**Autonomous floor scrubber dryer: product brief**

**Who needs it**
- Cleaning contractors in shops, clinics and schools, where people are about and aisles are narrow.
- It wets, scrubs and dries the floor in one pass, alone on a known floor or steered by hand.
- We are a specialist maker and sell through dealers, who service it with ordinary hand tools.

**Work**
- Scrubbed path at least 500 mm wide, with at least 12 kg on the scrubbing tools.
- Carries 40 l of clean solution and takes the same amount back.
- Travels at 2.5 km/h. Climbs and holds on a 10% ramp with full tanks.
- Crosses mats and sills of 5 mm.
- Runs for an hour on its 24 V battery and charges from a 230 V socket.
- Leaves the floor dry enough to walk on.

**Size and mass**
- At most 850 mm long, 750 mm wide and 1,250 mm high.
- Turns on the spot in a 900 mm aisle.
- At most 230 kg without water.

**Safety and environment**
- Meets IEC 63327. Sees people, obstacles and stairs.
- Stops within 400 mm from full speed on a level floor.
- Splash protection IP24; wet floors and detergent every day.
- One person can push it away when it has no power.

**Upkeep**
- Scrubbing and drying tools come off without hand tools.
- Both tanks empty without a pump, and the dirty one opens for rinsing.

**Making it**
- 300 machines a year.
- A premium product: reliability comes before cost, but tooling must pay back at this volume.
- We are a metalworking and assembly shop. There is no budget for large injection moulds, and no labour for hand-fitting covers.

## Design

**What the aisle and the ramp ask for**

Filled, the machine may weigh about 245 kg, or 2,400 N. A 10% ramp pulls it back with 240 N. Rolling resistance, brushes and wiping blades may add 230 N, so I size the drive for 470 N at the tyres. The 900 mm aisle decides the plan. A body of 740 x 680 mm with its drive axle 240 mm behind its middle swings its front corners through a radius of √(340² + 610²) = 698 mm, which is far too much. I put the axle through the middle of a nearly round body. The furthest point, on a sensor pod, then stands about 375 mm from the centre.

**Three brushes, to make room for castors**

One 570 mm disc doesn't fit between the tyres, whose inner faces are 544 mm apart. Ahead of them it would reach at least 450 mm from the axle, and so sweep the whole aisle. Two 290 mm discs fit, but the gap behind them takes a swivelling castor only about 33 mm ahead of the axle, and the machine would nod. Three 196 mm brushes leave two bays, so the front castors stand 104 mm ahead. The brushes cover 570 mm and overlap by 9 mm.

Each brush has a 130 W gear motor of 18:1, which gives 170 rpm and 6.5 N m. With 50 N on a brush, friction of 0.5 and a mean radius of 80 mm, it needs 2 N m. The deck hangs on four equal links and floats on the floor. Two springs carry about 6 of its estimated 21 kg.

**Keeping the tyres on the floor**

With a rigid axle, front castors on a 5 mm mat would lift the tyres by 5 x 272/376 = 3.6 mm and the drive would be lost. Both gear motors therefore sit on one swing axle, pivoted 170 mm ahead of the wheels. A spring of 310 N on each side acts 262 mm behind the pivot and adds 310 x 262/170 = 480 N per tyre. With the axle's own weight the two tyres carry about 1,280 N. They can drop 7.7 mm and rise 6 mm.

The motors give 450 W at 3,000 rpm. A 45:1 reducer turns the 200 mm wheels at 67 rpm, which is 0.7 m/s. The load case needs 24 N m per wheel, against 50 rated. The 25 mm shaft runs in two 6205 bearings close to the wheel. At a peak of 100 N m the tyre may load it with 1,650 N, which bends it with 45 N m at the outer bearing, or 30 MPa. With the torque, that makes 64 MPa. Stainless 304 yields at about 205 MPa; the keyways' notches and fatigue are still to be calculated.

Each spring-applied brake holds 0.35 x 45 = 15.8 N m, so both give 315 N at the floor. Braking also lifts the axle by 315 x 116/170 = 215 N. That leaves about 1,060 N on the tyres and asks for a friction of 0.3.

**Weight at the tail**

The brushes keep the front castors near the axle, so the rear must stay heavy. The bridge that carries the rear castors is 50 mm steel plate with 100 mm cheeks, about 24 kg. That is far more than strength needs, but it uses a space that is free.

**Drying behind the wheels**

A bowed squeegee with two rubber blades spans 650 mm, 40 mm more than the brushes on each side. It trails on one pivot, but its tips stand so close behind the tyres that it gets only 5° of swing each way. Two small castors set the height of the blades. A 422 W turbine gives 180 mbar, enough to hold 1.8 m of water; the inlet is under 0.9 m high.

**Tanks and covers without large moulds**

The clean tank wraps round the battery on the chassis and the dirty tank stands above it, where its lid opens and its hose drains by gravity. Both are rotomoulded HDPE with walls of 6 and 8 mm. The vacuum can pull on the upper tank's floor with 0.018 MPa x 233,000 mm² = 4.2 kN, so that floor has three ribs. A rotomoulding may stray by 1%, so most tank screws pass through slots that point at its datum. The large covers are formed ABS, trimmed and drilled in jigs. Only the handle, the grip and the screw cups justify small injection moulds.

The chassis is a 10 mm laser-cut plate. A tube frame would need a jig position for each bracket; here notches and tenon holes locate the cover tabs, hangers and lugs for welding. The few nylon pieces with awkward shapes are sintered.

**Seeing, stopping and wiring**

A safety scanner looks out of a slot in the bumper, with a steel guard and a safety edge behind the rail. Two drop sensors look at the floor about 560 mm ahead of the front castors' pivots. With the stop button, they act through a safety controller that opens the contactor and drops the brakes, while the computer stays on.

Wheel drives, brushes and turbine together take 1,712/24 = 71 A, so the main fuse is 100 A. Most of the electronics sit on a steel bulkhead behind the front shell. Cables drop through two ways in the chassis, with slack to the axle and the deck; a second trunk rises behind the battery beside the suction hose. Drives, actuators, turbine, pump, sensors and battery are bought.

**Assembly and daily service**

The chassis is welded and coated first. Brush deck, swing axle and squeegee carrier are built aside and hung from below; the rear bridge then closes the tail. Bulkhead, tanks and electronics follow, then the covers. The battery goes in through a rear hatch.

With the deck raised, a yellow handle knocks all three brushes off their hubs, where magnets hold them. Two star knobs free the squeegee, which slides out sideways. A knob under the tail releases both brakes by cable. For the electronics, the front shell folds down on hinges, once the side panels and two screws are off.

**Check against the brief**

- Scrubbed path: met, 570 mm. Brush load: about 15 kg, to be weighed.
- Water: the clean tank is drawn for 40 l up to its vent; a moulding 1% small loses 1.2 l, so the mould needs that reserve. Up to its level switch the dirty one takes 0.22 m² x 193 mm, less 2 l of ribs, or about 40 l, and its wider crown adds a little: met. At the pump's full 2 l/min a filling lasts 20 minutes.
- Speed: met, 2.5 km/h. Ramp: met in torque and braking, 315 N against 240, or 280 with both tanks full; grip on wet ramps is to be tested.
- Sills of 5 mm: the axle's travel suffices (5 of 6 mm up, 3.6 of 7.7 down). Climbing one squarely with both front castors, which carry an estimated 770 N, takes about 580 N and a friction of 0.35. To be tested.
- Running time: 2,400 Wh/1,812 W = 1.3 h with wheel drives, brushes and turbine at their ratings and 100 W for the rest, before losses. To be confirmed. The charger is on board: met.
- Drying: to be tested. When the machine turns on the spot, the middle of the blades slides along itself and hardly wipes, so a short straight run follows each such turn: the computer plans it into the route, and the manual asks for it when a person steers.
- Size: met, about 740 x 680 mm and less than 1,100 mm high. Turning: met, a circle of about 750 mm. Mass: met, 205 kg.
- Stopping: 320 mm calculated, 245 for braking at 1 m/s² and 75 for a response within 0.1 s, if the wet floor gives a friction of 0.3. To be tested.
- IEC 63327, the detection of people, obstacles and stairs, and IP24: to be tested. Daily detergent: not shown; stress cracking of the ABS and rust on the coated steel need trials.
- Alone or steered by hand: not shown. The grip is plain; a hold-to-run control for speed and steering must be added, and the route software proven.
- Pushing without power: missed. The brakes release; the force is to be tested. An estimated 145 N at the grip lifts the rear castors with the clean tank full, and 125 N when empty, so a firm shove can dip the nose. With the lifts dead and the tools on the floor, pushing may take up to 230 N, which can tip the machine. Before release it needs front rollers that clear sills and ramps yet catch the nose in a hard push; the model that follows has none. What carries them has still to be worked out. The only gap for them, between brush deck and bumper, is about 290 mm ahead of the axle and 201 mm ahead of the front castors' wheels, so at the foot of a 10% ramp they must hang more than 201 x 0.1 = 20 mm above the floor. Over that gap there is only the scanner's guard, which narrows to 17 mm beside the outer gearboxes and isn't sized for the blow of a falling nose.
- Tools off by hand: met, once the powered lifts have raised them. Tanks: met; both drain by gravity and the dirty one has a lid. Dealers' service: screws, nuts and clips suit ordinary hand tools; pulling the wheel bearings is to be tried.
- Tooling: no large injection mould, met. Covers that fit without handwork: to be tested. Cost and payback: not costed; a tooling price per machine is needed before release.

design.py (build123d, millimetres) builds the pieces and their assembly, and ends with product, the parts list, where each made piece names the folder of its shop programs. Part 1 of 6:

FILE: design.py
import math
from functools import cache

from build123d import *

# The origin lies on the floor under the middle of the drive axle; the front is -y, the machine's left +x.

BIG = 2000
UP = (Align.CENTER, Align.CENTER, Align.MIN)
DOWN = (Align.CENTER, Align.CENTER, Align.MAX)
SIDES = (1, -1)
SEAM = 1  # between neighbouring covers
BOND = 0.15  # glue line

# Base ring
BASE_TOP = 280
BUMPER_Y, BUMPER_WALL, ARCH_HALF = -25, 3, 112
BUMPER = [(334, 70), (334, 196), (326, 214), (326, 257), (332, 263), (329, 310)]  # radius, height
RAIL_Z, SLOT_Z, SLOT_HALF, SLOT_TOP_HALF = 101, (133, 165), 274, 256
SCOOP_X, SCOOP_Y, SCOOP_R, SCOOP_Z = 282, -140, 11, (241, 203)
SCOOP_SCREW_X, BUMPER_SCREW_TURN, BUMPER_SCREW_Z = 290, 15, 181
RAIL_STEP, RAIL_SEAM = 2.5, [(-192, RAIL_Z), (-216, SLOT_Z[0])]  # the rail under the slot lies behind the sides, along a slanted seam
BORDER_R, BORDER_Y, SCOOP_FLAT = 331, -128, [(-128, 187), (-172, 171)]  # the sensors' band ends at a border, and drops round the scoops
SONIC_Z, SONIC_PITCH, SONIC_TURNS, SONIC_SEAT, SONIC_POCKET = 235, 32, (-45, 0, 45), 322, [(28, -13), (35, 13)]
HINGE_Z, HINGE_LONG, HINGE_LEAF, HINGE_T, HINGE_SEATS = 282, 52, 17, 6, (-340, -352)  # seats: y on the shell and on the bumper
SKIRT_R, SKIRT_Z, SKIRT_WALL = 336, 165, 3.5
ARCH_X = 314
ARCH_WALL, ARCH_R, ARCH_PAD_R, ARCH_PAD_HALF, ARCH_PAD_Z, ARCH_SCREW_TURN, ARCH_SONIC_Z = 3.8, 113, 331, 80, (228, 268), 10.5, 247
SKIRT_SCREW_TURNS, SKIRT_SONIC_TURNS, TAIL_Y, TAIL_HALF = (118, 162, 198, 242), (135, 225), 362, 42

# Upper body: its top edge and the lid's underside rise toward the rear
RAKE, LID_AT = 7, (-305, 885)
SHELL_WALL, SHELL_HEIGHT, SHELL_DEPTH, LID_GAP = 3.5, 608, 262, 4
SHELL_FOOT = (255, [(0, -345), (50, -342), (88, -334), (112, -326), (158, -300), (208, -257), (255, -196), (286, -120), (299, -40), (305, 60)])
SHELL_CHEST = [
    (535, [(0, -330), (50, -327), (88, -320), (112, -313), (156, -291), (206, -250), (253, -193), (285, -118), (299, -40), (305, 60)]),
    (595, [(0, -319), (50, -316), (88, -309), (112, -302), (156, -281), (206, -243), (253, -188), (285, -115), (299, -40), (305, 60)]),
    (655, [(0, -302), (50, -299), (88, -292), (112, -285), (156, -266), (206, -231), (253, -180), (285, -112), (299, -40), (305, 60)]),
    (715, [(0, -280), (50, -277), (88, -270), (112, -264), (156, -247), (206, -216), (253, -170), (285, -109), (299, -40), (305, 60)]),
]
SHELL_BROW = (940, [(0, -381), (50, -380), (88, -377), (112, -366), (152, -323), (204, -258), (253, -180), (285, -109), (299, -40), (305, 60)])
SHELL_CROWN = [  # depth under the lid, outline
    (90, [(0, -347), (52, -346), (93, -341), (120, -329), (163, -295), (220, -246), (274, -178), (307, -110), (323, -40), (331, 70)]),
    (-6, [(0, -319), (50, -317), (87, -312), (109, -300), (144, -269), (192, -221), (237, -154), (260, -94), (271, -32), (278, 70)]),
]
NOTCH_CENTRE, NOTCH_R, NOTCH_SLOPE = (-150, 42), 412, 52
POD = [(112, -250), (114, -331), (174, -334), (201, -309), (204, -215)]
POD_R, POD_LEAN = 12, [(430, 0), (470, 4), (520, 19), (585, 49), (660, 98)]  # height, set back
POD_SEAM, POD_SEAM_SLOPE, POD_FOOT, POD_FOOT_SLOPE, POD_WALL, POD_SCREW = (114, 448), 13, (128, 385), 30, 3, (137, 404)
POD_EDGE, POD_BOSS = 7, 10  # the cover's boss stands on the shell
POD_ROOT_R = 2.5  # the hot sheet draws no tighter into the pods' roots
POD_WINDOW_X = 160  # outward of it, the foot is open
DROP_AT, DROP_AIM, DROP_SIZE = (181, -302, 429), 40, (24, 16, 14)  # the sensor lies within the pod, aimed so many degrees ahead of straight down
WINDOW = [(101, -330, 311), (98, -317, 535), (109, -296, 620), (137, -255, 715), (99, -322, 831)]
FACE_WALL, FACE_LAP, FACE_FLARE, FACE_LEAN = 2, 8, 1.25, 0.1  # it leans back, so that the glue line widens toward the brow
FACE_FLOOR = [(308, 88, -338, -348), (326, 85, -318, -328), (535, 84, -305, -314), (595, 88, -292, -302), (655, 97, -270, -283), (715, 110, -238, -254), (827, 84, -306, -309), (836, 84, -334, -337)]  # height, half width, y at the edge and in the middle
CAMERA_AT, CAMERA_TILT, CAMERA_X, CAMERA_SIZE, CAMERA_PAD = (-273, 782), 28, 66, (24, 86, 25), (162, 92)
LIGHT_BELOW, LIGHT_WIDTH, LIGHT_THICK = 67, 13, 2

# Side panels
PANEL_Y, PANEL_R, PANEL_WALL, PANEL_X, PANEL_Z = -15, 326, 3.7, 208, 282
PANEL_EDGE = [(-267, 538), (-172, 713), (70, 808), (125, 795), (237, 590)]
PANEL_FALLS = [((-238, 520), (-128, 700), 7), ((-128, 700), (95, 772), 15), ((95, 772), (205, 580), 7)]  # crease, and the fall beyond it
PANEL_BAND_R, PANEL_BAND = 333, [(-203, 290), (-197, 528), (-104, 680), (85, 745), (170, 580), (175, 290)]
PANEL_RECESS_R, PANEL_BEVEL, PANEL_RECESS = 320, 28, [(-118, 336), (-113, 530), (-20, 660), (65, 688), (112, 560), (114, 336)]
PANEL_FLARE, PANEL_SCREW_TURNS, PANEL_SCREW_Z, PANEL_TOP_SCREW = (304, 4), (46, 134), 329, (-6, 757)
PANEL_CHAMFER = [(330, -254, PANEL_Z), (324, -264, PANEL_Z), (327, -266, 302)]  # the lower front corner: radius, y and height of its three points

# Lid, console, rear cover
LID_WALL, LID_RIM_Z, LID_RIM, LID_PIVOT, LID_ARM_X, LID_SWING_R = 4, 989, [(870, 2.43), (994, 0.96)], (204, 966), 158, 192
LID_SKIRT = [  # height over the lid's underside, or level height; outline
    (-4, [(0, -316), (50, -314), (87, -308), (110, -295), (144, -265), (191, -218), (235, -150), (258, -85), (267, -15), (261, 62), (238, 142), (196, 226), (110, 290)]),
    (962, [(0, -250), (43, -247), (76, -239), (99, -229), (129, -211), (170, -177), (211, -125), (234, -72), (246, -12), (246, 62), (230, 142), (193, 226), (110, 290)]),
    (1002, [(0, -208), (38, -205), (68, -197), (90, -188), (117, -173), (153, -145), (188, -101), (208, -59), (221, -8), (225, 62), (216, 142), (187, 222), (106, 284)]),
]
DOME_FOOT = (978, [(0, -212), (68, -200), (126, -166), (172, -102), (188, -20), (184, 70), (166, 165), (110, 225)])
DOME_HEAD = (1110, [(0, -130), (42, -122), (76, -100), (98, -60), (104, -10), (104, 55), (98, 125), (62, 165)])
DOME_TOP, LABEL = [(-215, 980), (-80, 1033), (110, 1098)], (0, 1042, 74, 88)  # label recess: back y, floor height, half widths
DOME_RIDGE, DOME_FALL, LID_EDGE = (30, 1072), 30, 7
LID_NOTCH = [(114, 0), (143, 168), (LID_ARM_X, 174)]
CONSOLE_Z, CONSOLE_WALL, CONSOLE_R, CONSOLE_DRAFT, CONSOLE_TOP, CONSOLE_SLOPE = 909, 4, 12, 3, (66, 1088), 25
CONSOLE = [(118, 52), (137, 200), (153, 312), (85, 338)]
CONSOLE_DISH, CONSOLE_DISH_DEEP = [(95, 12), (124, 320)], 2  # a shallow field round the screen, measured on the slope
SCREEN_Y, SCREEN_SIZE, SCREEN_SCREW, GRIP_HALF, GRIP_Y, GRIP_Z = 152, (178, 138, 10), (75, 60), 101, 228, 940
REAR_Y, REAR_CENTRE, REAR_R, REAR_WALL, REAR_TOP, REAR_WAIST = 241, 38, 290, 3.1, 903, (590, 790, 166)
REAR_SCREW_TURNS, REAR_SCREW_Z, REAR_VENT = (138, 222), (720, 860), (470, 16, 7, 4)  # vent: lowest row, pitch, columns, rows
HATCH, HATCH_WINDOW, HATCH_WALL, HATCH_SCREW_TURN, HATCH_SCREW_Z = (186, 580), (171, 568), 3, 142, (300, 552)  # half width and top, of the hatch and of the window that it laps
FILLER_AT, FILLER_TILT, FILLER_D, FILLER_POCKET = (92, 290, 724), 45, 44, (33, 45)  # pocket: half width, and its floor above the neck
POWER_AT, POWER_D, MAINS_TURN, MAINS_Z, MAINS_D = (-110, 850), 22, 128, 198, 28

# Holes, chassis plate and tabs
KEY_PLAY, LEAD_IN = 0.3, 0.6  # over a key's back; chamfer on seats and shaft ends
CLEAR = {3: 3.4, 4: 4.5, 5: 5.5, 6: 6.6, 8: 9}  # ISO 273 medium
CUP_D, CUP_LONG, CUP_FLOOR, SONIC_D, PILOT_D = 20, 16, 3, 19, 3.2
SHELL_HOLE_D, SHELL_SPACER = 11, (18, 3)  # the shell's screws stray with the tank, in wide holes under heavy washers
INSERT, LID_INSERT, INSERT_R, INSERT_THREAD = (11, 13), (11, 20), 2, 11.6  # moulded in: across flats, length
RIVET_NUT, RIVET_NUT_HEAD, RIVET_NUT_NECK, RIVET_NUT_HOLE, RIVET_NUT_SEAT = (8.9, 18), (13, 1.5), (7.2, 11.5), 9, 18  # M6: diameters, and lengths from the head's top
TIGHT = 0.1  # a push-in stem over its hole
SCREW_PAD, POD_PAD_LONG, POD_PAD_SLOPE = (12, 6), 14, 30  # a pad, wide and thick, gives a tapping screw two diameters of plastic
PLATE_Z, PLATE_T, WALL_T, TENON, SLOT_PLAY = 256, 10, 6, 10, 0.4
PLATE_TOP = PLATE_Z + PLATE_T
TAB_WIDE, TAB_NECK, TAB_T, TAB_END, TAB_LAND, COVER_SCREW_Z = 22, 14, 8, 10, 24, SCOOP_Z[0]
CABLE_WAYS, CABLE_WAY_D, OUTLET_WAY_D, REAR_WAY_HALF, REAR_WAY_Y, TRIM_X = [(120, -236), (-120, -236)], 50, 44, 70, 270, (-22, 60)
EARTH_AT, TOOTHED_T, LUG_T, LUG_LONG, LUG_D = (236, 140), 0.7, 0.8, 16, 4.4  # lock washer and ring terminal, DIN 46234

# Traction: a size along the axle is its distance from the middle
WHEEL_R, WHEEL_X, RIM_R, RIBS = 100, (272, 324), 68, 5
MOUNT_X, MOUNT_T, MOUNT_HALF, FLANGE_D, FLANGE_T, DRIVE_PCD, NOSE_D = 230, 10, 54, 98, 8, 80, 62
BEARING, BEARING_X, SLEEVE, CIRCLIP, SEAL_T = (25, 52, 15), 237, (32, 11), (55, 2), 7  # 6205; circlip DIN 472
OUTER_BEARING_X = BEARING_X + BEARING[2] + SLEEVE[1]
CIRCLIP_X = OUTER_BEARING_X + BEARING[2]
HUB_X = (CIRCLIP_X + SLEEVE[1], 317)
SHAFT_X, SHAFT_COLLAR, SHAFT_THREAD, KEY, KEY_X = (200, 340), (31, MOUNT_X + 1), 16, (8, 7, 22, 4), (215, 301)  # key DIN 6885: width, height, length, depth in the shaft
REDUCER_X, MOTOR_X, BRAKE_X, ENCODER_X, DRIVE_R, DRIVE_RATIO = 138, 58, 30, 16, 49, 45
SPIGOT, SPIGOT_PLAY, OUTPUT_PLAY = (46, 5), 0.03, 0.04  # the gear motor's spigot lies in the bearing housing

# Running gear: the body stands on four castors, and a sprung swing axle presses the tyres down with 1280 N
AXLE_BAR_AT, AXLE_D, AXLE_NOSE = (-85, 128), 30, 22
AXLE_PIVOT, AXLE_EYE, AXLE_ARM_X, AXLE_LUG_Y = (-170, 116), 15, 259, (-125, -45)  # so far ahead, that full braking leaves 1060 N on the tyres
STRUT_Y, STRUT_SEAT, STRUT_SEAT_Z, STRUT_SLOT, STRUT_LONG, STRUT_HEAD = 92, (40, 52), 152, (6, 10.6), 110, 16  # seat: width, and its reach ahead of the strut
STRUT_SPACER, BUFFER, AXLE_SPRING_D, AXLE_SPRING_WIRE, AXLE_SPRING_FREE = 6, (25, 10.5, 80), 36, 4.5, 126  # 310 N each
CASTOR, CASTOR_HOLES, CASTOR_HALF = (70, 25, 15, 22), 48, 30  # height, wheel's radius, trail, tread
FRONT_CASTOR_AT, REAR_CASTOR_AT, CASTOR_ROOM = (61, -104), (85, 272), 44  # the front pair swivels in the bays between the brushes
BRIDGE_R, BRIDGE_Y, BRIDGE_HALF, BRIDGE_T, BRIDGE_CHEEK_X, BRIDGE_CHEEK_T = 326, 224, 140, 50, (78, 215), 100  # solid plate: it keeps the rear castors down, as the brushes leave no room for a wheel further ahead
BRIDGE_POSTS, BRIDGE_POST_D, BRIDGE_THREAD, BLIND_M6, COUNTERSINK = [(124, 265), (152, 240)], 30, 26, 15, 2.24 * 8  # countersink for M8, ISO 10642
BRIDGE_TOP = CASTOR[0] + BRIDGE_T

# Hand release of the brakes: a knob under the rear skirt pulls both their levers, and locks with a quarter turn
BRAKE_R, BRAKE_RING, BRAKE_RING_X, BRAKE_ARM, BRAKE_STAY = 42, (76, 66, 6), 54, 52, (30, 36)  # ring: outside, bore, width; stay: where a cable's sheath ends
PULL_AT, PULL_CASE, PULL_AXIS, PULL_TRAVEL, PULL_WALL, PULL_WIRE_X, PULL_SCREWS = (55, 260), (28, 58, 30), 17, 16, 6, 5, [(-25, 10), (-25, 48)]

# Lifts: four equal links each, level at half of the lift
LIFT, LINK_REACH, LINK_WIDE, STEEL_T, BEND_R = 30, 150, 28, 8, 10
HANGER_X, HANGER_END, HANGER_Z, PIVOT_Z, DECK_PIVOT_Y, SQUEEGEE_PIVOT_Y = 70, 63, 158, (168, 218), -55, 45
HANGER_WAY, HANGER_WAY_D = (-2, 196), 30
PIN_D, PIN_LONG, BUSH_D, BUSH_GAP, CROSS_GROOVE, EYE_WIDE = 10, 10, 12, 1.5, 8, 15  # shoulder screw ISO 7379, E-clip DIN 6799
CHEEK_X = HANGER_X + STEEL_T
LINK_LONG = math.hypot(LINK_REACH, LIFT / 2)
TOWER_Y, CARRIER_Y = DECK_PIVOT_Y - LINK_REACH, SQUEEGEE_PIVOT_Y + LINK_REACH
LOW_Z = [z - LIFT / 2 for z in PIVOT_Z]
ACTUATOR_LONG, ACTUATOR_SLOPE, ACTUATOR_WAY_D = 180, 36, 40
DECK_SINK, SQUEEGEE_SINK = 10, 6  # stroke left for wear, and for the foot of a ramp
BALANCE_POSTS, BALANCE_X, BALANCE_D, BALANCE_WIRE, BALANCE_FREE = [(-92, 238), (TOWER_Y + 7, 125)], 60, 13, 1.6, 100  # two springs take 6 of the deck's 21 kg
DECK_EYES = [(TOWER_Y, sum(LOW_Z) / 2 + ACTUATOR_LONG), (TOWER_Y, sum(LOW_Z) / 2)]  # of the case and of the rod
SQUEEGEE_EYE = (-10, 224)
SQUEEGEE_EYES = [SQUEEGEE_EYE, (SQUEEGEE_EYE[0] + ACTUATOR_LONG * math.cos(math.radians(ACTUATOR_SLOPE)), SQUEEGEE_EYE[1] - ACTUATOR_LONG * math.sin(math.radians(ACTUATOR_SLOPE)))]

# Brush deck
BRUSHES, BRUSH_R, BRUSH_Z, TUFTS = [(187, -170), (0, -232), (-187, -170)], 98, (22, 35), 56
DECK_Z, DECK_T, DECK_COVER_R, DECK_COVER_Z, DECK_COVER_WALL, DECK_BLENDS, DECK_CORNER, DECK_MARGIN = 58, 5, 107, 23, 3, (200, 60), 16, 12
DECK_TOP = DECK_Z + DECK_T
DECK_WING = (243, -79)  # middle of the corner behind each outer brush
GEARBOX_R, GEARBOX_Z, GEARBOX_PCD, BRUSH_MOTOR_R, BRUSH_MOTOR_TOP, BRUSH_RATIO = 67, (82, 100), 104, 48, 160, 18
BRUSH_SHAFT_D, BRUSH_HUB_AF, BRUSH_HUB_Z, BRUSH_KEY = 15, 35, (27, 53), (5, 5, 20, 3)
LEVER_Z, LEVER_T, STUD_AT, STUD_D, STUD_LONG = 38, 5, (112, -258), 8, 80
LEVER_PIVOT, LEVER_X, LEVER_EYE, LEVER_HEEL = (-86, 47.5), 180, 9.5, -100
HUB_ROOM, BRUSH_ROOM, JET_D, STUD_SLOT, STROKE_SLEEVE = 23, 91, 12, (6, 9), (11, 30)  # radii that the lever keeps free; slot: travel, width; sleeve: diameter, length
NOTCH_REACH = 22
SPRING_D, SPRING_WIRE, SPRING_FREE, WASHER_T = 14.5, 1.2, 80, 1.6
HANDLE_Y, HANDLE_HALF, HANDLE_END_Y, HANDLE_WIDE, HANDLE_HIGH, HANDLE_SCREW, HANDLE_TAB = -353, 142, -305, 17, 14, (124, -317), 34
HANDLE_PAD = 104  # from this x outward, a pad at each end reaches back over the lever's tongue
NOZZLES, DECK_SCREWS = [(x, -150) for x in (108, 0, -108)], [(269, -170), (112, -215), (-112, -215), (-269, -170)]
BARB, WATER_HOSE_D, BRANCH_Z, ORIFICE = (8, 5, 14), 12, 16, 1.2  # barb: diameter, bore, length; three equal orifices share the water, with 0.9 bar at 2 l/min

# Squeegee
SQUEEGEE_Z, BLADE_HALF, BLADE_HIGH, BLADE_T, STRAP_T, STRAP_HIGH, BLADE_SCREW_Z = (38, 68), 325, 66, 4, 2, 22, 53
BODY_HALF, FRONT_BLADE_HALF = 290, 300  # there the blades have closed to 2 mm
REAR_ARC, FRONT_ARC = (205, 870, (-240, -145, -55, 55, 145, 240)), (162, 3750, (-220, -75, 75, 220))  # y at the middle, radius, x of the screws
PORT_Y, PORT_D, PORT_BORE, PORT_Z, PORT_BEND, PORT_TURN = 183, 35, 32, (18, 86), (55, 70, 44), 16  # z of the tube's foot and of the elbow's bend; bend: angle, radius, straight end
ELBOW_BORE, ELBOW_SPIGOT, ELBOW_FLANGE, ELBOW_SCREW_X, PORT_FOAM = 30, 42, 5, 34, (3, 0.8)  # foam: thickness, and how far it is squeezed
KNOB_AT, KNOB_STUD, KNOB_BORE, SWING_Y, SWING, STOP_Y, CARRIER_BASE_Y = (170, 173), (40, 20), 14, 94, 5, 124, (76, 144)  # stud: length, and how far it stands out
SUPPORT, SUPPORT_AT, SUPPORT_STEM = (54, 20, 12, 16), (190, 228), 32  # a castor at each side of the yoke sets the blades' height
YOKE_TOP = SQUEEGEE_Z[1] + STEEL_T
CARRIER_Z = YOKE_TOP + BUSH_GAP

# Tanks, battery, suction
TANK_WALL, RECOVERY_WALL, TANK_EDGE, TANK_Z, BULKHEAD_Y, BULKHEAD_HALF, BULKHEAD_FLANGE = 6, 8, 14, 630, -165, 226, 42
EAVES = [(170, -238), (BULKHEAD_HALF, -195)]  # the bulkhead's top flange reaches out past the tank, over the electrics, and sheds drips rearward
SOLUTION_Y, SOLUTION_R, SOLUTION_SLOT, SOLUTION_END, SOLUTION_TOP = -20, 292, (181, 30), 165, 624  # 6 clear of the bay and of the tank above
RECOVERY_Y, RECOVERY_R, RECOVERY_FRONT_R, RECOVERY_ENDS, CHANNEL_HALF, CHANNEL_Y = -10, 302, 281, (-212, 237), 155, 44
RECOVERY_CROWN = [(90, (0, 326)), (-6, (14, 276))]  # depth under the lid; centre y and radius
FLOOR_RIBS, FLOOR_RIB, FLOOR_RIB_END = (-155, 0, 155), (50, 28), 175  # against the vacuum; behind them the floor drains across
FALL, SUMP, SUMP_RAMP = 3, (123, 217, 616), 40  # the floor falls rearward to a sump: half width, front and height of its bottom
MOUTH_Y, MOUTH, MOUTH_X, MOUTH_R, FLOAT_MOUTH, MOUTHS_WIDE, BASKET_DEEP, BASKET_WALL = -102, (146, 136), 52, 30, 86, 250, 90, 2  # one for the basket, one for the float
LID_FOAM, DRIP_T, DRIP_ENDS, DRIP_R = 6, 2, (-324, -194), 600  # the foam is squeezed to the lid's gap
DRIP_LAP, DRIP_HORN = 7, (150, -120)  # it overhangs the finger notches, and reaches back on both sides of the gasket
STOP_TURN, STOP_R, STOP_Z, STOP_BOX = 137, 258, 842, (68, 48, 42)
STOP_THREAD = 5  # a size under the box's holes, as the tank's inserts stray
BAY_HALF, BAY_Y, BATTERY, BATTERY_Y, BATTERY_SCREWS = 175, (36, 226), (330, 222, 190), 262, [(98, 274), (-98, 274)]
TERMINALS, TERMINAL_STUD = [(-35, 238), (35, 238)], 14  # minus and plus, M8
TURBINE_AT, TURBINE_R, TURBINE_PCD, TURBINE_EAR, GASKET_T, GASKET_GAP = (-80, 125), 72, 166, 8, 10, 7
STANDPIPE_D, STANDPIPE_BORE, STANDPIPE_LEAN, STANDPIPE_TOP, STANDPIPE_FLANGE, STANDPIPE_SPIGOT = 50, 44, 38, 880, 80, 28
FLOAT_D, FLOAT_Y, FLOAT_SEAT, CAGE_Z, HEAD_WIDE, HEAD_TOP, HEAD_WALL = 42, -126, 34, (825, 900), 56, 938, 3
EXHAUST_AT, EXHAUST_D, EXHAUST_DROP, EXHAUST_END, SILENCER, SILENCER_EAR = (-44, 296), 36, 40, 92, (60, 140), (6, 250)  # silencer: diameter, height of its mouth; ear: thickness, y
INLET_AT, INLET_Y, DRAIN_AT, HOSE_D, OUTLET_AT, TAP_Z = (34, 868), 284, (-110, 640.5), 38, (-218, 132), 160  # the tap stands under the skirt's edge
INLET_END_Y, FILL_AT, FILL_D, VENT_AT, VENT_D = -35, (FILLER_AT[0], 545), 32, (140, 603), 10  # the inlet blows into the basket; the vent stands at 40 l
TRAY, TRAY_T, TRAY_AT, TRAY_FALL, TRAY_HOLES = (112, 234, 16, 36), 2, (32, 506), 3, (70, 170)  # width, length, height of the rim and of the flange
OUTLET_D, OUTLET_LONG, TAP_POST, TAP_POST_X, TAP_EAR = 20, 25, (75, 8), 32, 4  # post: length, stud
SOLUTION_SCREWS, BULKHEAD_SCREWS, FLANGE_SCREW_Y = [(160, 506), (-160, 506)], (-190, -64, 64, 190), -185
RECOVERY_SCREWS, LEVEL_AT = [(75, FLANGE_SCREW_Y), (-75, FLANGE_SCREW_Y), (158, 208), (-158, 208)], [(203, 330), (-30, 843)]
TANK_SLOT, SLOT_WASHER_D, SLOT_WASHER_T = (8, 8.5), 17, 3  # travel, width: a moulding may stray by 1%, and grows when warm; washer DIN 7349
BRACKET_T, HINGE_HALF, HINGE_SCREWS, CONSOLE_SCREWS = 4, 152, [(130, 75), (130, 110), (-130, 75), (-130, 110)], [(85, 268), (85, 300), (-85, 268), (-85, 300)]
LID_FLANGE, FRICTION_D, FRICTION_T, DISC_STACK = 2, 22, 4, 4  # along the lid's pivot; they brake it with 6 N m against 5 of its weight
SCREEN_CABLE, GRIP_SIZE, GRIP_WALL, GRIP_SCREWS = (-25, 282), (196, 84, 56), 3, [(67, 264), (-67, 264)]
GRIP_SLOT, GRIP_WELL_R = (2, CLEAR[6]), (8, 9.3)  # travel and width, as the console's inserts stray; the wells leave the screws' collars as much room
GRIP_R, GRIP_AXIS_Y, GRIP_SEAM_X = 110, -14, 81  # of its curved top; a groove parts each end's cheek from it
DRAIN_Y, DRAIN_BEND, DRAIN_ROLL, DRAIN_CUFF, DRAIN_WINDOW = 286, (70, 45), 8, 32, (-138, -16, -34, 28)  # the elbow ends outside the cover; window: x, and height over the drain
DRAIN_PATH = [(0, 352, 626), (90, 338, 632), (170, 301, 690), (230, 255, 772), (272, 204, 826), (293, 162, 850)]

# Electrics: middles, and width, height, depth; on the bulkhead (x, z), then under the plate (x, y)
MODULES = {
    "Traction drive": ([(-120, 345)], (140, 100, 38)),
    "Motor drive": ([(x, 455) for x in (-185, -125, -65, -5)], (54, 70, 28)),
    "Computer": ([(0, 560)], (170, 76, 52)),
    "Safety controller": ([(138, 560)], (84, 76, 46)),
    "Converter": ([(-200, 560)], (40, 76, 26)),
    "Drive fuse block": ([(-132, 560)], (80, 76, 34)),
    "Contactor": ([(88, 335)], (56, 60, 52)),
    "Fuse block": ([(156, 335)], (64, 70, 34)),
}
HUNG = {"Charger": ([(166, 136)], (92, 140, 55)), "Pump": ([(-156, -23)], (60, 110, 72)), "Valve": ([(-150, 131)], (36, 44, 48))}
WATER_X, WATER_Z = -139, 226  # of the ports of valve and pump that face each other
EAR, EAR_T, BOARD_AT, BOARD, BOARD_T, BOARD_LIFT = 7, 4, (125, 450), (130, 84), 1.6, 10
BOARD_R = 3
BOARD_HOLES = [(x, y) for x in (-60, 0, 60) for y in (-37, 37)]
BOARD_POSTS = [(BOARD_AT[0] + x, BOARD_AT[1] + y) for x, y in BOARD_HOLES]
SOCKET_Y, SOCKET_HIGH, TRUNK_Z = 10, 5, 232
HEADERS = {"supply": (46, -30), "switched supply": (-56, -4), "deck lift": (-44, -30), "squeegee lift": (-26, -30), "pump": (-10, -30), "valve": (10, -30), "solution level": (28, -30), "data": (-40, 30), "recovery level": (-16, 30), "right light": (14, 30), "left light": (34, 30)}
LIDAR_Y, LIDAR_R, LIDAR_WIDE, LIDAR_Z, LIDAR_SCREW_X, LIDAR_HALF = -313, 26, 60, (134, 214), 39, 64

# Behind the bumper: a steel ring with a safety edge backs the rail, and a collar shields the scanner
GUARD_R, GUARD_Z, GUARD_T, GUARD_END, GUARD_SCREWS = (284, 324), 122, 10, -188, [(-174, 157), (-146, 157)]
EDGE_T, EDGE_HALF, COLLAR_R, COLLAR_Z = 4, 255, 330, 185

RAKED = Plane((0, *LID_AT), x_dir=(1, 0, 0), z_dir=(0, -math.sin(math.radians(RAKE)), math.cos(math.radians(RAKE))))
CAMERA_PLANE = Plane((0, *CAMERA_AT), x_dir=(1, 0, 0), z_dir=(0, -math.cos(math.radians(CAMERA_TILT)), -math.sin(math.radians(CAMERA_TILT))))
CONSOLE_PLANE = Plane((0, *CONSOLE_TOP), x_dir=(1, 0, 0), z_dir=(0, math.sin(math.radians(CONSOLE_SLOPE)), math.cos(math.radians(CONSOLE_SLOPE))))
FLOOR = Pos(0, RECOVERY_ENDS[1], TANK_Z) * Rot(-FALL, 0, 0) * Pos(0, -RECOVERY_ENDS[1], -TANK_Z)  # tilts the recovery tank's floor, and all that is fixed to it


def sin(degrees):
    return math.sin(math.radians(degrees))


def cos(degrees):
    return math.cos(math.radians(degrees))


def tan(degrees):
    return math.tan(math.radians(degrees))


def both_sides(half):
    """A symmetric outline from its +x half."""
    return [*half, *[(-x, y) for x, y in reversed(half) if x]]


def inset(points, w, closed=True):
    """A line of corners moved by w to its left, with mitred corners."""
    lefts = [Vector(a[1] - b[1], b[0] - a[0]).normalized() for a, b in zip(points, [*points[1:], points[0]])]
    pairs = list(zip([lefts[-1], *lefts], lefts)) if closed else list(zip([lefts[0], *lefts[:-1]], [*lefts[:-1], lefts[-2]]))
    return [tuple(Vector(p) + (a + b) * (w / (1 + a.dot(b))))[:2] for p, (a, b) in zip(points, pairs)]


def outline(points, r=0):
    """A flat face through corners, rounded by one radius or by one for each corner."""
    with BuildSketch() as face:
        turns_left = sum(a[0] * b[1] - a[1] * b[0] for a, b in zip(points, [*points[1:], points[0]])) > 0
        Polygon(*(points if turns_left else points[::-1]), align=None)
        for point, radius in zip(points, r if isinstance(r, (list, tuple)) else [r] * len(points)):
            if radius > 0:
                fillet(face.vertices().sort_by_distance(point)[0], radius)
    return face.sketch


def rounded(width, height, r):
    with BuildSketch() as face:
        RectangleRounded(width, height, r)
    return face.sketch


def prism(plane, face, start, end):
    return Solid.extrude((plane.offset(start) * face).faces()[0], plane.z_dir * (end - start))


def beyond(point, normal, w=0):
    """All that lies past a plane, the plane moved back by w."""
    return Plane(point, z_dir=normal).offset(-w) * Solid.make_box(2 * BIG, 2 * BIG, BIG, Plane((-BIG, -BIG, 0)))


def turned(profile, y=0, seam=90, radii=()):
    """A solid about an upright axis, from (radius, height) corners."""
    face = Plane.XZ * outline([(0, profile[0][1]), *profile, (0, profile[-1][1])], [0, *radii])
    return Pos(0, y) * Rot(0, 0, seam) * Solid.revolve(face.faces()[0], 360, Axis.Z)


def radial(turn, r, z, y=0, slope=0):
    """A place on a round wall, turn degrees from the front toward +x; its z points out and its x is level."""
    return Plane((r * sin(turn), y - r * cos(turn), z), x_dir=(cos(turn), sin(turn), 0), z_dir=(sin(turn) * cos(slope), -cos(turn) * cos(slope), sin(slope))).location


def at(point, z_dir=(0, 0, 1), x_dir=None):
    return Plane(point, x_dir=x_dir, z_dir=z_dir).location


def block(x, y, z):
    """A box between two values on each axis."""
    return Solid.make_box(x[1] - x[0], y[1] - y[0], z[1] - z[0], Plane((x[0], y[0], z[0])))


def bore(place, d, start, end):
    return place * Solid.make_cylinder(d / 2, end - start, Plane.XY.offset(start))


def flowing(rows, w):
    """Sections of a sculpted body, w inside its skin. rows: (plane, +x half of the outline in plan)."""
    curves = []
    for plane, half in rows:
        plan = [(-x, y) for x, y in half[:0:-1]] + half
        points = [Vector(x, y, plane.origin.Z - (y - plane.origin.Y) * plane.z_dir.Y / plane.z_dir.Z) for x, y in plan]
        if not curves:
            knots = [0]
            for a, b in zip(points, points[1:]):
                knots.append(knots[-1] + (b - a).length)
            steps = [a + (b - a) * k / 2 for a, b in zip(knots, knots[1:]) for k in range(2)] + knots[-1:]
        curve = Edge.make_spline(points, parameters=knots).geom_adaptor()
        curves.append([(Vector(curve.Value(t)), Vector(curve.DN(t, 1))) for t in steps])
    sections = []
    for k, (plane, _) in enumerate(rows):
        points = []
        for n, (point, along) in enumerate(curves[k]):
            inward = plane.z_dir.cross(along).normalized()
            rises = [curves[j][n][0] - point for j in (k - 1, k + 1) if 0 <= j < len(rows)]
            points.append(point + inward * w * sum(math.hypot(1, v.dot(inward) / v.dot(plane.z_dir)) for v in rises) / len(rises))
        edge = Edge.make_spline(points, parameters=steps)
        sections.append(Wire([edge, Edge.make_line(points[-1], points[0])]))
    return sections


def level(*rows):
    return [(Plane.XY.offset(z), half) for z, half in rows]


def straight(first, last, steps=5, past=0):
    """Rows that run evenly from one to the other, and so many steps past it."""
    mix = lambda a, b, k: a + (b - a) * k / steps
    return [(mix(first[0], last[0], k), [(mix(a[0], b[0], k), mix(a[1], b[1], k)) for a, b in zip(first[1], last[1])]) for k in range(steps + past + 1)]


def creases(body, least, convex=True):
    """The outside, or the inside, edges at which the surface turns by more than an angle."""
    sides = {}
    for face in body.faces():
        for edge in face.edges():
            sides.setdefault(edge, []).append(face)
    found = []
    for edge, faces in sides.items():
        point = edge.position_at(0.5)
        a, b = faces[0].normal_at(point), faces[-1].normal_at(point)
        if a.get_angle(b) > least and body.is_inside(point + (a - b).normalized() * 0.1) != convex:
            found.append(edge)
    return ShapeList(found)


def surface_at(body, origin, way):
    """Where a ray from outside meets a body: z is the outward normal there."""
    point, normal = min(body.find_intersection_points(Axis(origin, way)), key=lambda hit: (hit[0] - Vector(origin)).length)
    return Plane(point, x_dir=Vector(0, 0, 1).cross(normal), z_dir=normal).location


def other_side(place):
    plane = Plane(place)
    flip = lambda v: Vector(-v.X, v.Y, v.Z)
    return Plane(flip(plane.origin), x_dir=-flip(plane.x_dir), z_dir=flip(plane.z_dir)).location


def pair(place):
    return [place, other_side(place)]


# ---- Outer bodies; w gives the same body that much further in ----


@cache
def shell_zones(w):
    """Foot, chest and brow."""
    foot, brow = straight(SHELL_FOOT, SHELL_CHEST[0]), straight(SHELL_CHEST[-1], SHELL_BROW)
    sections = flowing(level(*foot, *SHELL_CHEST[1:-1], *brow), w)
    return [Solid.make_loft(rows) for rows in (sections[: len(foot)], sections[len(foot) - 1 : 1 - len(brow)], sections[-len(brow) :])]


@cache
def shell_body(w):
    with BuildPart() as body:
        add(shell_zones(w))
        crown = Solid.make_loft(flowing([(RAKED.offset(-depth), half) for depth, half in straight(*SHELL_CROWN, 3, 1)], w))
        add(beyond(RAKED.origin, RAKED.z_dir, SHELL_CROWN[0][0] - 4) - crown, mode=Mode.SUBTRACT)
    return body.part


@cache
def finger_notch(w):
    """The hollow under the lid's edge on the +x side."""
    r = NOTCH_R - w / cos(NOTCH_SLOPE)
    cone = Pos(*NOTCH_CENTRE) * Solid.make_cone(r + 50 * tan(NOTCH_SLOPE), r - 20 * tan(NOTCH_SLOPE), 70, Plane((0, 0, -50), x_dir=(-1, 0, 0)))
    return RAKED * Pos(0, -LID_AT[0]) * (block((10, 380), (-380, 0), (-48, 15)) - cone)


def pod_section(w, z, back):
    return Pos(0, back, z) * outline(inset(POD, w), [0, POD_R - w, 2 * POD_R - w, POD_R - w, 0])


def pod_plane(at, slope):
    return Plane((at[0], POD[1][1], at[1]), z_dir=(-sin(slope), 0.03, cos(slope)))


@cache
def pod_body(w):
    leans = [math.hypot(1, (b[1] - a[1]) / (b[0] - a[0])) for a, b in zip(POD_LEAN[:1] + POD_LEAN, POD_LEAN[1:] + POD_LEAN[-1:])]
    seam = pod_plane(POD_SEAM, POD_SEAM_SLOPE)
    with BuildPart() as body:
        loft([pod_section(w, z, back + w * (lean - 1)).faces()[0] for (z, back), lean in zip(POD_LEAN, leans)])
        split(bisect_by=seam.offset(w), keep=Keep.TOP)
        fillet([e for e in body.faces().sort_by(Axis(seam.origin, seam.z_dir))[0].edges() if e.center().Y < POD[0][1] + 3], POD_EDGE - w)
    return body.part


@cache
def pod_screws():
    """On the shell, behind each pod cover."""
    return pair(at(surface_at(shell_zones(0)[0], (POD_SCREW[0], -500, POD_SCREW[1]), (0, 1, 0)).position, (0, -1, 0), (1, 0, 0)))


@cache
def shell_lump(w):
    with BuildPart() as body:
        add(shell_body(w))
        add(both_hands(finger_notch(w)), mode=Mode.SUBTRACT)
        add(both_hands(pod_body(w)))
        if not w:
            fillet(creases(body.part, 50, convex=False), POD_ROOT_R)
        seat = inset([(HINGE_SEATS[0] - 12, HINGE_Z + HINGE_LEAF + 14), (HINGE_SEATS[0], HINGE_Z + HINGE_LEAF + 1), (HINGE_SEATS[0], 240), (HINGE_SEATS[0] - 12, 240)], w)
        add(prism(Plane.YZ, outline(seat), -90, 90), mode=Mode.SUBTRACT)
    return body.part


SHELL_FRONT = Plane(RAKED.origin, x_dir=(1, 0, 0), z_dir=-RAKED.y_dir)


def window_outline(grow=0):
    corners = [tuple(SHELL_FRONT.to_local_coords(Vector(p)))[:2] for p in WINDOW]
    return outline(inset(both_sides(corners), -grow), [12 + grow, 150, 150, 8 + grow, 16 + grow, 16 + grow, 8 + grow, 150, 150, 12 + grow])


@cache
def face_lump(w):
    profile = inset([(middle, z) for z, _, _, middle in FACE_FLOOR], -w, closed=False)
    sections = []
    for (_, half, edge, middle), (y, z) in zip(FACE_FLOOR, profile):
        x, back, out = half + 0.24 * w, edge + y - middle + 0.09 * w, 50
        corners = [(x, back, z), (x + FACE_FLARE * out, back - out, z), (-x - FACE_FLARE * out, back - out, z), (-x, back, z)]
        sections.append(Wire([*(Edge.make_line(a, b) for a, b in zip(corners, corners[1:])), Edge.make_three_point_arc(corners[-1], (0, y, z), corners[0])]))
    with BuildPart() as body:
        add(shell_body(SHELL_WALL + BOND + w).rotate(Axis((0, -450, WINDOW[0][2]), (1, 0, 0)), -FACE_LEAN))
        add(Solid.make_box(400, 260, 610, Plane((-200, -400, 270))), mode=Mode.INTERSECT)
        add(Solid.make_loft(sections[:3], True).fuse(Solid.make_loft(sections[2:6]), Solid.make_loft(sections[5:], True)), mode=Mode.SUBTRACT)
        pad = [CAMERA_PLANE.offset(z - w) * Pos(0, -z / 4) * rounded(CAMERA_PAD[0] + 2 * g, CAMERA_PAD[1] + 2 * g, 12 + g) for z, g in ((0, 0.45 * w), (18, 0.45 * w + 18))]
        loft([s.faces()[0] for s in pad], mode=Mode.SUBTRACT)
        fillet([e for e in creases(body.part, 30) if abs(e.center().X) < CAMERA_PAD[0] / 2 + 11 and FACE_FLOOR[-3][0] + 1 < e.center().Z < FACE_FLOOR[-2][0]], 5 - w)
    return body.part


def panel_point(r, y, z):
    return Vector(math.sqrt(r**2 - (y - PANEL_Y) ** 2), y, z)


def bevels(r, corners, lean, w):
    """What lies past the slanted walls that run from corner to corner on the panel's round."""
    for a, b in zip(corners, corners[1:]):
        start, end = panel_point(r, *a), panel_point(r, *b)
        out = ((start + end) / 2 - Vector(0, PANEL_Y, (a[1] + b[1]) / 2)).normalized()
        yield beyond(start, out.cross(end - start).normalized() + out * lean, w)

@cache
def panel_lump(w):
    drum = Solid.make_cylinder(PANEL_R - w, 1400, Plane((0, PANEL_Y, -100), x_dir=(-1, 0, 0)))
    flare_z, flare = PANEL_FLARE
    low, deep = PANEL_RECESS[0][1], PANEL_BAND_R - PANEL_RECESS_R
    with BuildPart() as body:
        add(turned(inset([(PANEL_R + 2 * flare, 2 * PANEL_Z - flare_z), (PANEL_R, flare_z), (PANEL_R, 840)], w, closed=False), PANEL_Y, 180))
        for a, b, fall in PANEL_FALLS:
            start, end = panel_point(PANEL_R, *a), panel_point(PANEL_R, *b)
            add(beyond((0, 0, flare_z + 20), (0, 0, 1)) - drum.rotate(Axis(start, end - start), -fall), mode=Mode.SUBTRACT)
        with BuildPart():  # the raised band
            add(turned([(PANEL_BAND_R - w, PANEL_Z - 15), (PANEL_BAND_R - w, 830)], PANEL_Y, 180))
            add([*bevels(PANEL_BAND_R, PANEL_BAND, 1.2, w), beyond((245, 0, 0), (-1, 0, 0))], mode=Mode.SUBTRACT)
        with BuildPart(mode=Mode.SUBTRACT):  # the recess within it
            add(beyond((0, 0, low - PANEL_BEVEL), (0, 0, 1)) & beyond((250, 0, 0), (1, 0, 0)))
            add(turned(inset([(PANEL_BAND_R + 2 * deep, low - 2 * PANEL_BEVEL), (PANEL_RECESS_R, low + PANEL_BEVEL), (PANEL_RECESS_R, 2400)], w, closed=False), PANEL_Y, 180), mode=Mode.SUBTRACT)
            add(list(bevels(PANEL_BAND_R, PANEL_RECESS, -1.3, -w)), mode=Mode.SUBTRACT)
        add(beyond((PANEL_X - 30, 0, 0), (-1, 0, 0)), mode=Mode.SUBTRACT)
        fillet([e for e in creases(body.part, 24) if e.center().X > PANEL_X and PANEL_Z < e.center().Z < 800], 8 - w)
        a, b, c = (panel_point(*p) for p in PANEL_CHAMFER)
        add(beyond(a, (c - a).cross(b - a), w), mode=Mode.SUBTRACT)
    return body.part


def panel_outline():
    (front, _), (rear, _) = PANEL_EDGE[0], PANEL_EDGE[-1]
    return outline([(front - 20, PANEL_Z), (rear + 20, PANEL_Z), (rear + 20, PANEL_EDGE[-1][1] - 36), *PANEL_EDGE[-2:0:-1], (front - 20, PANEL_EDGE[0][1] - 37)], [0, 0, 0, 40, 60, 60, 0])


def bumper_point(r, y, z):
    return Vector(math.sqrt(r**2 - (y - BUMPER_Y) ** 2), y, z)


def both_hands(shape):
    return [shape, shape.mirror(Plane.YZ)]


def rail_step(w):
    r, ((y0, z0), (y1, z1)) = BUMPER[0][0], RAIL_SEAM
    rail = turned(inset([(r - RAIL_STEP, 50), (r - RAIL_STEP, SLOT_Z[0] + 8), (r + RAIL_STEP, SLOT_Z[1] - 8)], w, closed=False), BUMPER_Y)
    return (block((-400, 400), (-400, -150), (60, SLOT_Z[1] - 12)) & beyond((0, y0, z0), (0, z0 - z1, y1 - y0), w)) - rail


@cache
def bumper_lump(w):
    band, (top, foot) = BUMPER[2][0], SCOOP_FLAT
    border = beyond(bumper_point(band, BORDER_Y, 0), (0.5, -0.87, 0), w)
    near, far = bumper_point(band, *top), bumper_point(BUMPER[0][0], *foot)
    flat = beyond(near, Vector(near.Y - far.Y, far.X - near.X, 0), w) & beyond(near, (1.2, -0.36, 1), w) & border & beyond((0, 0, SONIC_Z), (0, 0, -1))
    with BuildPart() as body:
        add(turned(inset(BUMPER, w, closed=False), BUMPER_Y, radii=(0, 0, 30 + w, 0, 6 - w)))
        add(both_hands((turned([(BORDER_R - w, SLOT_Z[1]), (BORDER_R - w, BUMPER[4][1] + 4)], BUMPER_Y) & block((290, 400), (-200, 0), (0, 400))) - border))
        add([*both_hands(flat), rail_step(w)], mode=Mode.SUBTRACT)
        for side in SIDES:
            for z in SCOOP_Z:  # the screws of each side lie in scoops that run out toward the front
                ends = [Plane.XZ.offset(run - SCOOP_Y - w) * Pos(side * (SCOOP_X + 40), z) * rounded(80 + 2 * g, 2 * (SCOOP_R + g), SCOOP_R - 1 + g) for run, g in ((0, w), (100, w + 100 * tan(1.5)))]
                loft([end.faces()[0] for end in ends], mode=Mode.SUBTRACT)
        fillet([e for e in creases(body.part, 50) if abs(e.center().X) > SCOOP_X - 7 and e.center().Y < SCOOP_Y + 5 and SCOOP_Z[1] - 20 < e.center().Z < BASE_TOP - 10], 4 - w)
        for turn in SONIC_TURNS:  # a shield-shaped pocket for each pair of sensors
            seat = Plane(radial(turn, SONIC_SEAT - w, SONIC_Z, BUMPER_Y))
            grown = [(seat.offset(z) * outline(inset(both_sides(SONIC_POCKET), -g - w / 3), [r + g + w / 3 for r in (9, 1, 1, 9)])).faces()[0] for z, g in ((0, 0), (4.5, 6.3))]
            loft(grown, mode=Mode.SUBTRACT)
        fillet([e for e in creases(body.part, 26) if abs(e.center().X) < SCOOP_X - 7 and SLOT_Z[1] < e.center().Z < BUMPER[3][1]], 6 - w)
        add(beyond((0, HINGE_SEATS[1], 0), (0, -1, 0), w) & beyond((0, 0, BUMPER[3][1] - 1), (0, 0, 1)), mode=Mode.SUBTRACT)
    return body.part


def slot_outline():
    return outline(both_sides([(SLOT_HALF, SLOT_Z[0]), (SLOT_TOP_HALF, SLOT_Z[1])]), 7)


@cache
def arch_lump(w):
    low, high = ARCH_PAD_Z
    with BuildPart() as body:
        add(turned([(SKIRT_R - w, SKIRT_Z - 20), (SKIRT_R - w, BASE_TOP + 20)], seam=180))
        with BuildPart(mode=Mode.SUBTRACT):
            add(prism(Plane.XY, outline(inset([(300, 38 - ARCH_PAD_HALF), (350, -35 - ARCH_PAD_HALF), (350, ARCH_PAD_HALF + 35), (300, ARCH_PAD_HALF - 38)], -w)), low - 40, high + 12))
            add(turned(inset([(ARCH_PAD_R + 20, low - 60), (ARCH_PAD_R, low), (ARCH_PAD_R, high - 5), (ARCH_PAD_R + 25, high + 20)], w, closed=False), seam=180), mode=Mode.SUBTRACT)
    return body.part


@cache
def skirt_lump(w):
    with BuildPart() as body:
        add(turned([(SKIRT_R - w, SKIRT_Z - 20), (SKIRT_R - w, BASE_TOP + 20)], seam=-90))
        sections = [Plane.XZ.offset(-y) * Pos(0, SONIC_Z) * rounded(2 * (TAIL_HALF + g - 0.8 * w), 2 * (20 + g - 0.8 * w), 12 + g - 0.8 * w) for y, g in ((TAIL_Y - w, 0), (TAIL_Y - w - 45, 11))]
        loft([s.faces()[0] for s in sections])  # carries the rear sensors out beneath the drain hose
        fillet(body.faces().sort_by(Axis.Y)[-1].edges(), 5 - w)
    return body.part


FILLER = at(FILLER_AT, (0, cos(FILLER_TILT), sin(FILLER_TILT)), (-1, 0, 0))


def filler_pocket(w):
    """Its floor faces up and back, so that a jug reaches the neck."""
    half, up = FILLER_POCKET
    sections = [Plane(FILLER).offset(z - w) * Pos(0, up - 80) * rounded(2 * (half + w + g), 2 * (80 + w), 14 + w) for z, g in ((0, 0), (120, 8))]
    pocket = Solid.make_loft([s.faces()[0].outer_wire() for s in sections], True)
    return pocket.fillet(5 + w, pocket.faces().sort_by(Axis(FILLER.position, Plane(FILLER).z_dir))[0].edges())


@cache
def rear_lump(w):
    low, high, half = REAR_WAIST
    with BuildPart() as body:
        add(turned([(REAR_R - w, PANEL_Z - 20), (REAR_R - w, REAR_TOP + 20)], REAR_CENTRE, -90))
        for side in SIDES:  # shoulders, and the upright flanks above them
            flank = beyond((side * half, REAR_Y, high), (side, 0.45, 0), w)
            add(flank & beyond((side * half, REAR_Y, high), (side, 0.45, (PANEL_X - half) / (high - low)), w), mode=Mode.SUBTRACT)
        fillet([e for e in creases(body.part, 15) if e.center().Y > REAR_Y and PANEL_Z < e.center().Z < REAR_TOP], 8 - w)
        add(filler_pocket(w), mode=Mode.SUBTRACT)
        fillet([e for e in creases(body.part, 20) if (e.center() - FILLER.position).length < 130 and e.center().X < FILLER_AT[0] + FILLER_POCKET[0] + 10], 6 - w)
    return body.part


def hatch_lump(w):
    return turned([(REAR_R + HATCH_WALL - w, z) for z in (PANEL_Z - 20, HATCH[1] + 20)], REAR_CENTRE, -90)


def lid_notch(w):
    """The room for the console, and the round heels of the arms."""
    y, z = LID_PIVOT
    heel = RAKED.to_local_coords(Vector(0, y, z))
    with BuildPart() as notch:
        add(prism(Plane.XY, outline(inset(both_sides([*LID_NOTCH, (LID_ARM_X, 400)]), -w), [0, 0, 3 + w, 0, 0, 3 + w, 0, 0]), 850, 1090))
        with BuildSketch(Plane.YZ):
            with Locations(LID_PIVOT):
                Circle(LID_SWING_R + w)
                Rectangle(2 * (LID_SWING_R + w), 200, align=(Align.CENTER, Align.MAX))
        extrude(amount=200, both=True, mode=Mode.INTERSECT)
        fillet([e for e in creases(notch.part, 60) if e.center().Y < CONSOLE[0][1] and e.bounding_box().size.Z > 20], 2 + w)
        with BuildSketch(Plane(RAKED.origin, x_dir=RAKED.y_dir, z_dir=(1, 0, 0))):
            with Locations((heel.Y, -20)):
                Rectangle(200, 300, align=Align.MIN)
            with Locations((heel.Y, heel.Z)):
                Circle(heel.Z - w, mode=Mode.SUBTRACT)
                Rectangle(heel.Z - w, 300, align=Align.MIN, mode=Mode.SUBTRACT)
        extrude(amount=300, both=True)
    return notch.part


@cache
def lid_envelope(w):
    back, floor, near, far = LABEL
    with BuildPart() as body:
        add(Solid.make_loft(flowing([(RAKED.offset(LID_SKIRT[0][0]), LID_SKIRT[0][1]), *level(*LID_SKIRT[1:])], w)))
        split(bisect_by=Plane.XY.offset(LID_RIM_Z - w), keep=Keep.BOTTOM)
        rim = flowing(level(*[(z - 1.08 * w, [(x * k, y * k) for x, y in LID_SKIRT[-1][1]]) for z, k in LID_RIM]), 0)
        add(Solid.make_loft(rim, True), mode=Mode.INTERSECT)
        split(bisect_by=RAKED.offset(w), keep=Keep.TOP)
        fillet(body.faces().sort_by(Axis(RAKED.origin, RAKED.z_dir))[0].edges().sort_by(SortBy.LENGTH)[-1], LID_EDGE - w)
        with BuildPart():
            add(Solid.make_loft(flowing(level(*straight(DOME_FOOT, DOME_HEAD, 3)), w)))
            arc = Edge.make_three_point_arc(*[(0, *p) for p in DOME_TOP])
            add(Solid.make_cylinder(arc.radius - w, 600, Plane(arc.arc_center - Vector(300, 0, 0), x_dir=(0, 0, -1), z_dir=(1, 0, 0))), mode=Mode.INTERSECT)
            add(beyond((0, *DOME_RIDGE), (0, sin(DOME_FALL), cos(DOME_FALL)), w), mode=Mode.SUBTRACT)
        recess = [(-far - 14, -170), (far + 14, -170), (near, back), (-near, back)]
        sections = [Plane((0, back, floor), x_dir=(1, 0, 0), z_dir=(0, -sin(10), cos(10))).offset(z - w) * Pos(0, -back) * outline(inset(recess, -g - 0.6 * w), 12 + g + 0.6 * w) for z, g in ((0, 0), (40, 22))]
        loft([s.faces()[0] for s in sections], mode=Mode.SUBTRACT)
    return body.part


@cache
def lid_lump(w):
    """A pocket in its underside takes the float's head."""
    sections = [Pos(TURBINE_AT[0], MOUTH_Y, z) * rounded(FLOAT_MOUTH - 2 * g, MOUTH[1] - 2 * g, 16 - g) for z, g in ((880, -w), (HEAD_TOP + 8 + w, 4 - w))]
    pocket = Solid.make_loft([s.faces()[0].outer_wire() for s in sections], True)
    with BuildPart() as body:
        add(lid_envelope(w))
        add([lid_notch(w), pocket.fillet(4 + w, pocket.faces().sort_by(Axis.Z)[-1].edges())], mode=Mode.SUBTRACT)
    return body.part


SCREEN_AT = CONSOLE_PLANE.location * Pos(0, (SCREEN_Y - CONSOLE_TOP[0]) / cos(CONSOLE_SLOPE))
SCREEN_NUTS = [SCREEN_AT * Pos(side * SCREEN_SCREW[0], SCREEN_SCREW[1], -SCREEN_SIZE[2]) for side in SIDES]


@cache
def console_lump(w):
    plan = both_sides(CONSOLE)
    with BuildPart() as body:
        loft([(Pos(0, 0, CONSOLE_Z + w + z) * outline(inset(plan, w + (z + w) * tan(CONSOLE_DRAFT)))).faces()[0] for z in (0, 220)])
        split(bisect_by=CONSOLE_PLANE.offset(-w), keep=Keep.BOTTOM)
        fillet(body.edges(), CONSOLE_R - w)
        loft([(CONSOLE_PLANE.offset(z - CONSOLE_DISH_DEEP - w) * outline(inset(both_sides(CONSOLE_DISH), -2 * z - w / 4), r)).faces()[0] for z, r in ((0, 6 + w / 4), (10, 26 + w / 4))], mode=Mode.SUBTRACT)
        wide, long, deep = SCREEN_SIZE
        floor, front = Plane(SCREEN_AT).offset(-deep - w), (SCREEN_AT * Pos(0, -long / 2 - 2, -deep)).position.Y
        well = block((-wide / 2 - 1 - w, wide / 2 + 1 + w), (front - w, GRIP_Y + 20), (CONSOLE_Z, 1200)) & beyond(floor.origin, floor.z_dir)
        add(well.fillet(1 + w, well.edges()), mode=Mode.SUBTRACT)
        seat = Solid.make_cone(RIVET_NUT_SEAT / 2 + w / 4, RIVET_NUT_SEAT / 2 + w / 4 + 4, 2, Plane.XY.offset(-RIVET_NUT_HEAD[1] - w))
        add([p * seat for p in SCREEN_NUTS], mode=Mode.SUBTRACT)  # the rivet nuts' heads lie flush with the well's floor
        pocket = Solid.make_box(2 * (GRIP_HALF + w), 200, 200, Plane((-GRIP_HALF - w, GRIP_Y - w, GRIP_Z - w)))
        add(pocket.fillet(6 + w, pocket.edges()), mode=Mode.SUBTRACT)
    return body.part


# ---- Places of holes and fittings on the covers; z points out of the wall ----


def sonic_round(turn, r, z):
    step = math.degrees(SONIC_PITCH / 2 / r)
    return [radial(turn + side * step, r, z) for side in SIDES]


def on_rear_cover(x, z):
    return radial(180 - math.degrees(math.asin(x / REAR_R)), REAR_R, z, REAR_CENTRE)


BUMPER_CUPS = pair(radial(BUMPER_SCREW_TURN, BUMPER[0][0], BUMPER_SCREW_Z, BUMPER_Y))
SCOOP_SCREWS = [p for z in SCOOP_Z for p in pair(at((SCOOP_SCREW_X, SCOOP_Y, z), (0, -1, 0), (1, 0, 0)))]
BUMPER_SONICS = [radial(turn, SONIC_SEAT, SONIC_Z, BUMPER_Y) * Pos(side * SONIC_PITCH / 2, 0) for turn in SONIC_TURNS for side in SIDES]
ARCH_CUPS = [radial(90 + side * ARCH_SCREW_TURN, ARCH_PAD_R, COVER_SCREW_Z) for side in SIDES]
ARCH_SONICS = sonic_round(90, ARCH_PAD_R, ARCH_SONIC_Z)
SKIRT_CUPS = [radial(turn, SKIRT_R, COVER_SCREW_Z) for turn in SKIRT_SCREW_TURNS]
SKIRT_SONICS = [*(p for turn in SKIRT_SONIC_TURNS for p in sonic_round(turn, SKIRT_R, SONIC_Z)), *(at((side * SONIC_PITCH / 2, TAIL_Y, SONIC_Z), (0, 1, 0)) for side in SIDES)]
REAR_CUPS = [*(radial(turn, REAR_R, PANEL_SCREW_Z, REAR_CENTRE) for turn in REAR_SCREW_TURNS), *(radial(180, REAR_R, z, REAR_CENTRE) for z in REAR_SCREW_Z)]
REAR_VENTS = [radial(180 + math.degrees((k - (REAR_VENT[2] - 1) / 2) * REAR_VENT[1] / REAR_R), REAR_R, REAR_VENT[0] + row * REAR_VENT[1], REAR_CENTRE) for k in range(REAR_VENT[2]) for row in range(REAR_VENT[3])]
HATCH_SCREWS = [p for z in HATCH_SCREW_Z for p in pair(radial(HATCH_SCREW_TURN, REAR_R, z, REAR_CENTRE))]
POWER, MAINS = on_rear_cover(*POWER_AT), radial(MAINS_TURN, SKIRT_R, MAINS_Z)
HINGE_HOLES = [[at((x * HINGE_LONG / 4, y, HINGE_Z + up * (HINGE_LEAF - 5)), (0, -1, 0), (1, 0, 0)) for x in (-3, -1, 1, 3)] for y, up in zip(HINGE_SEATS, SIDES)]
HALF_TURN = Rot(0, 0, 180)
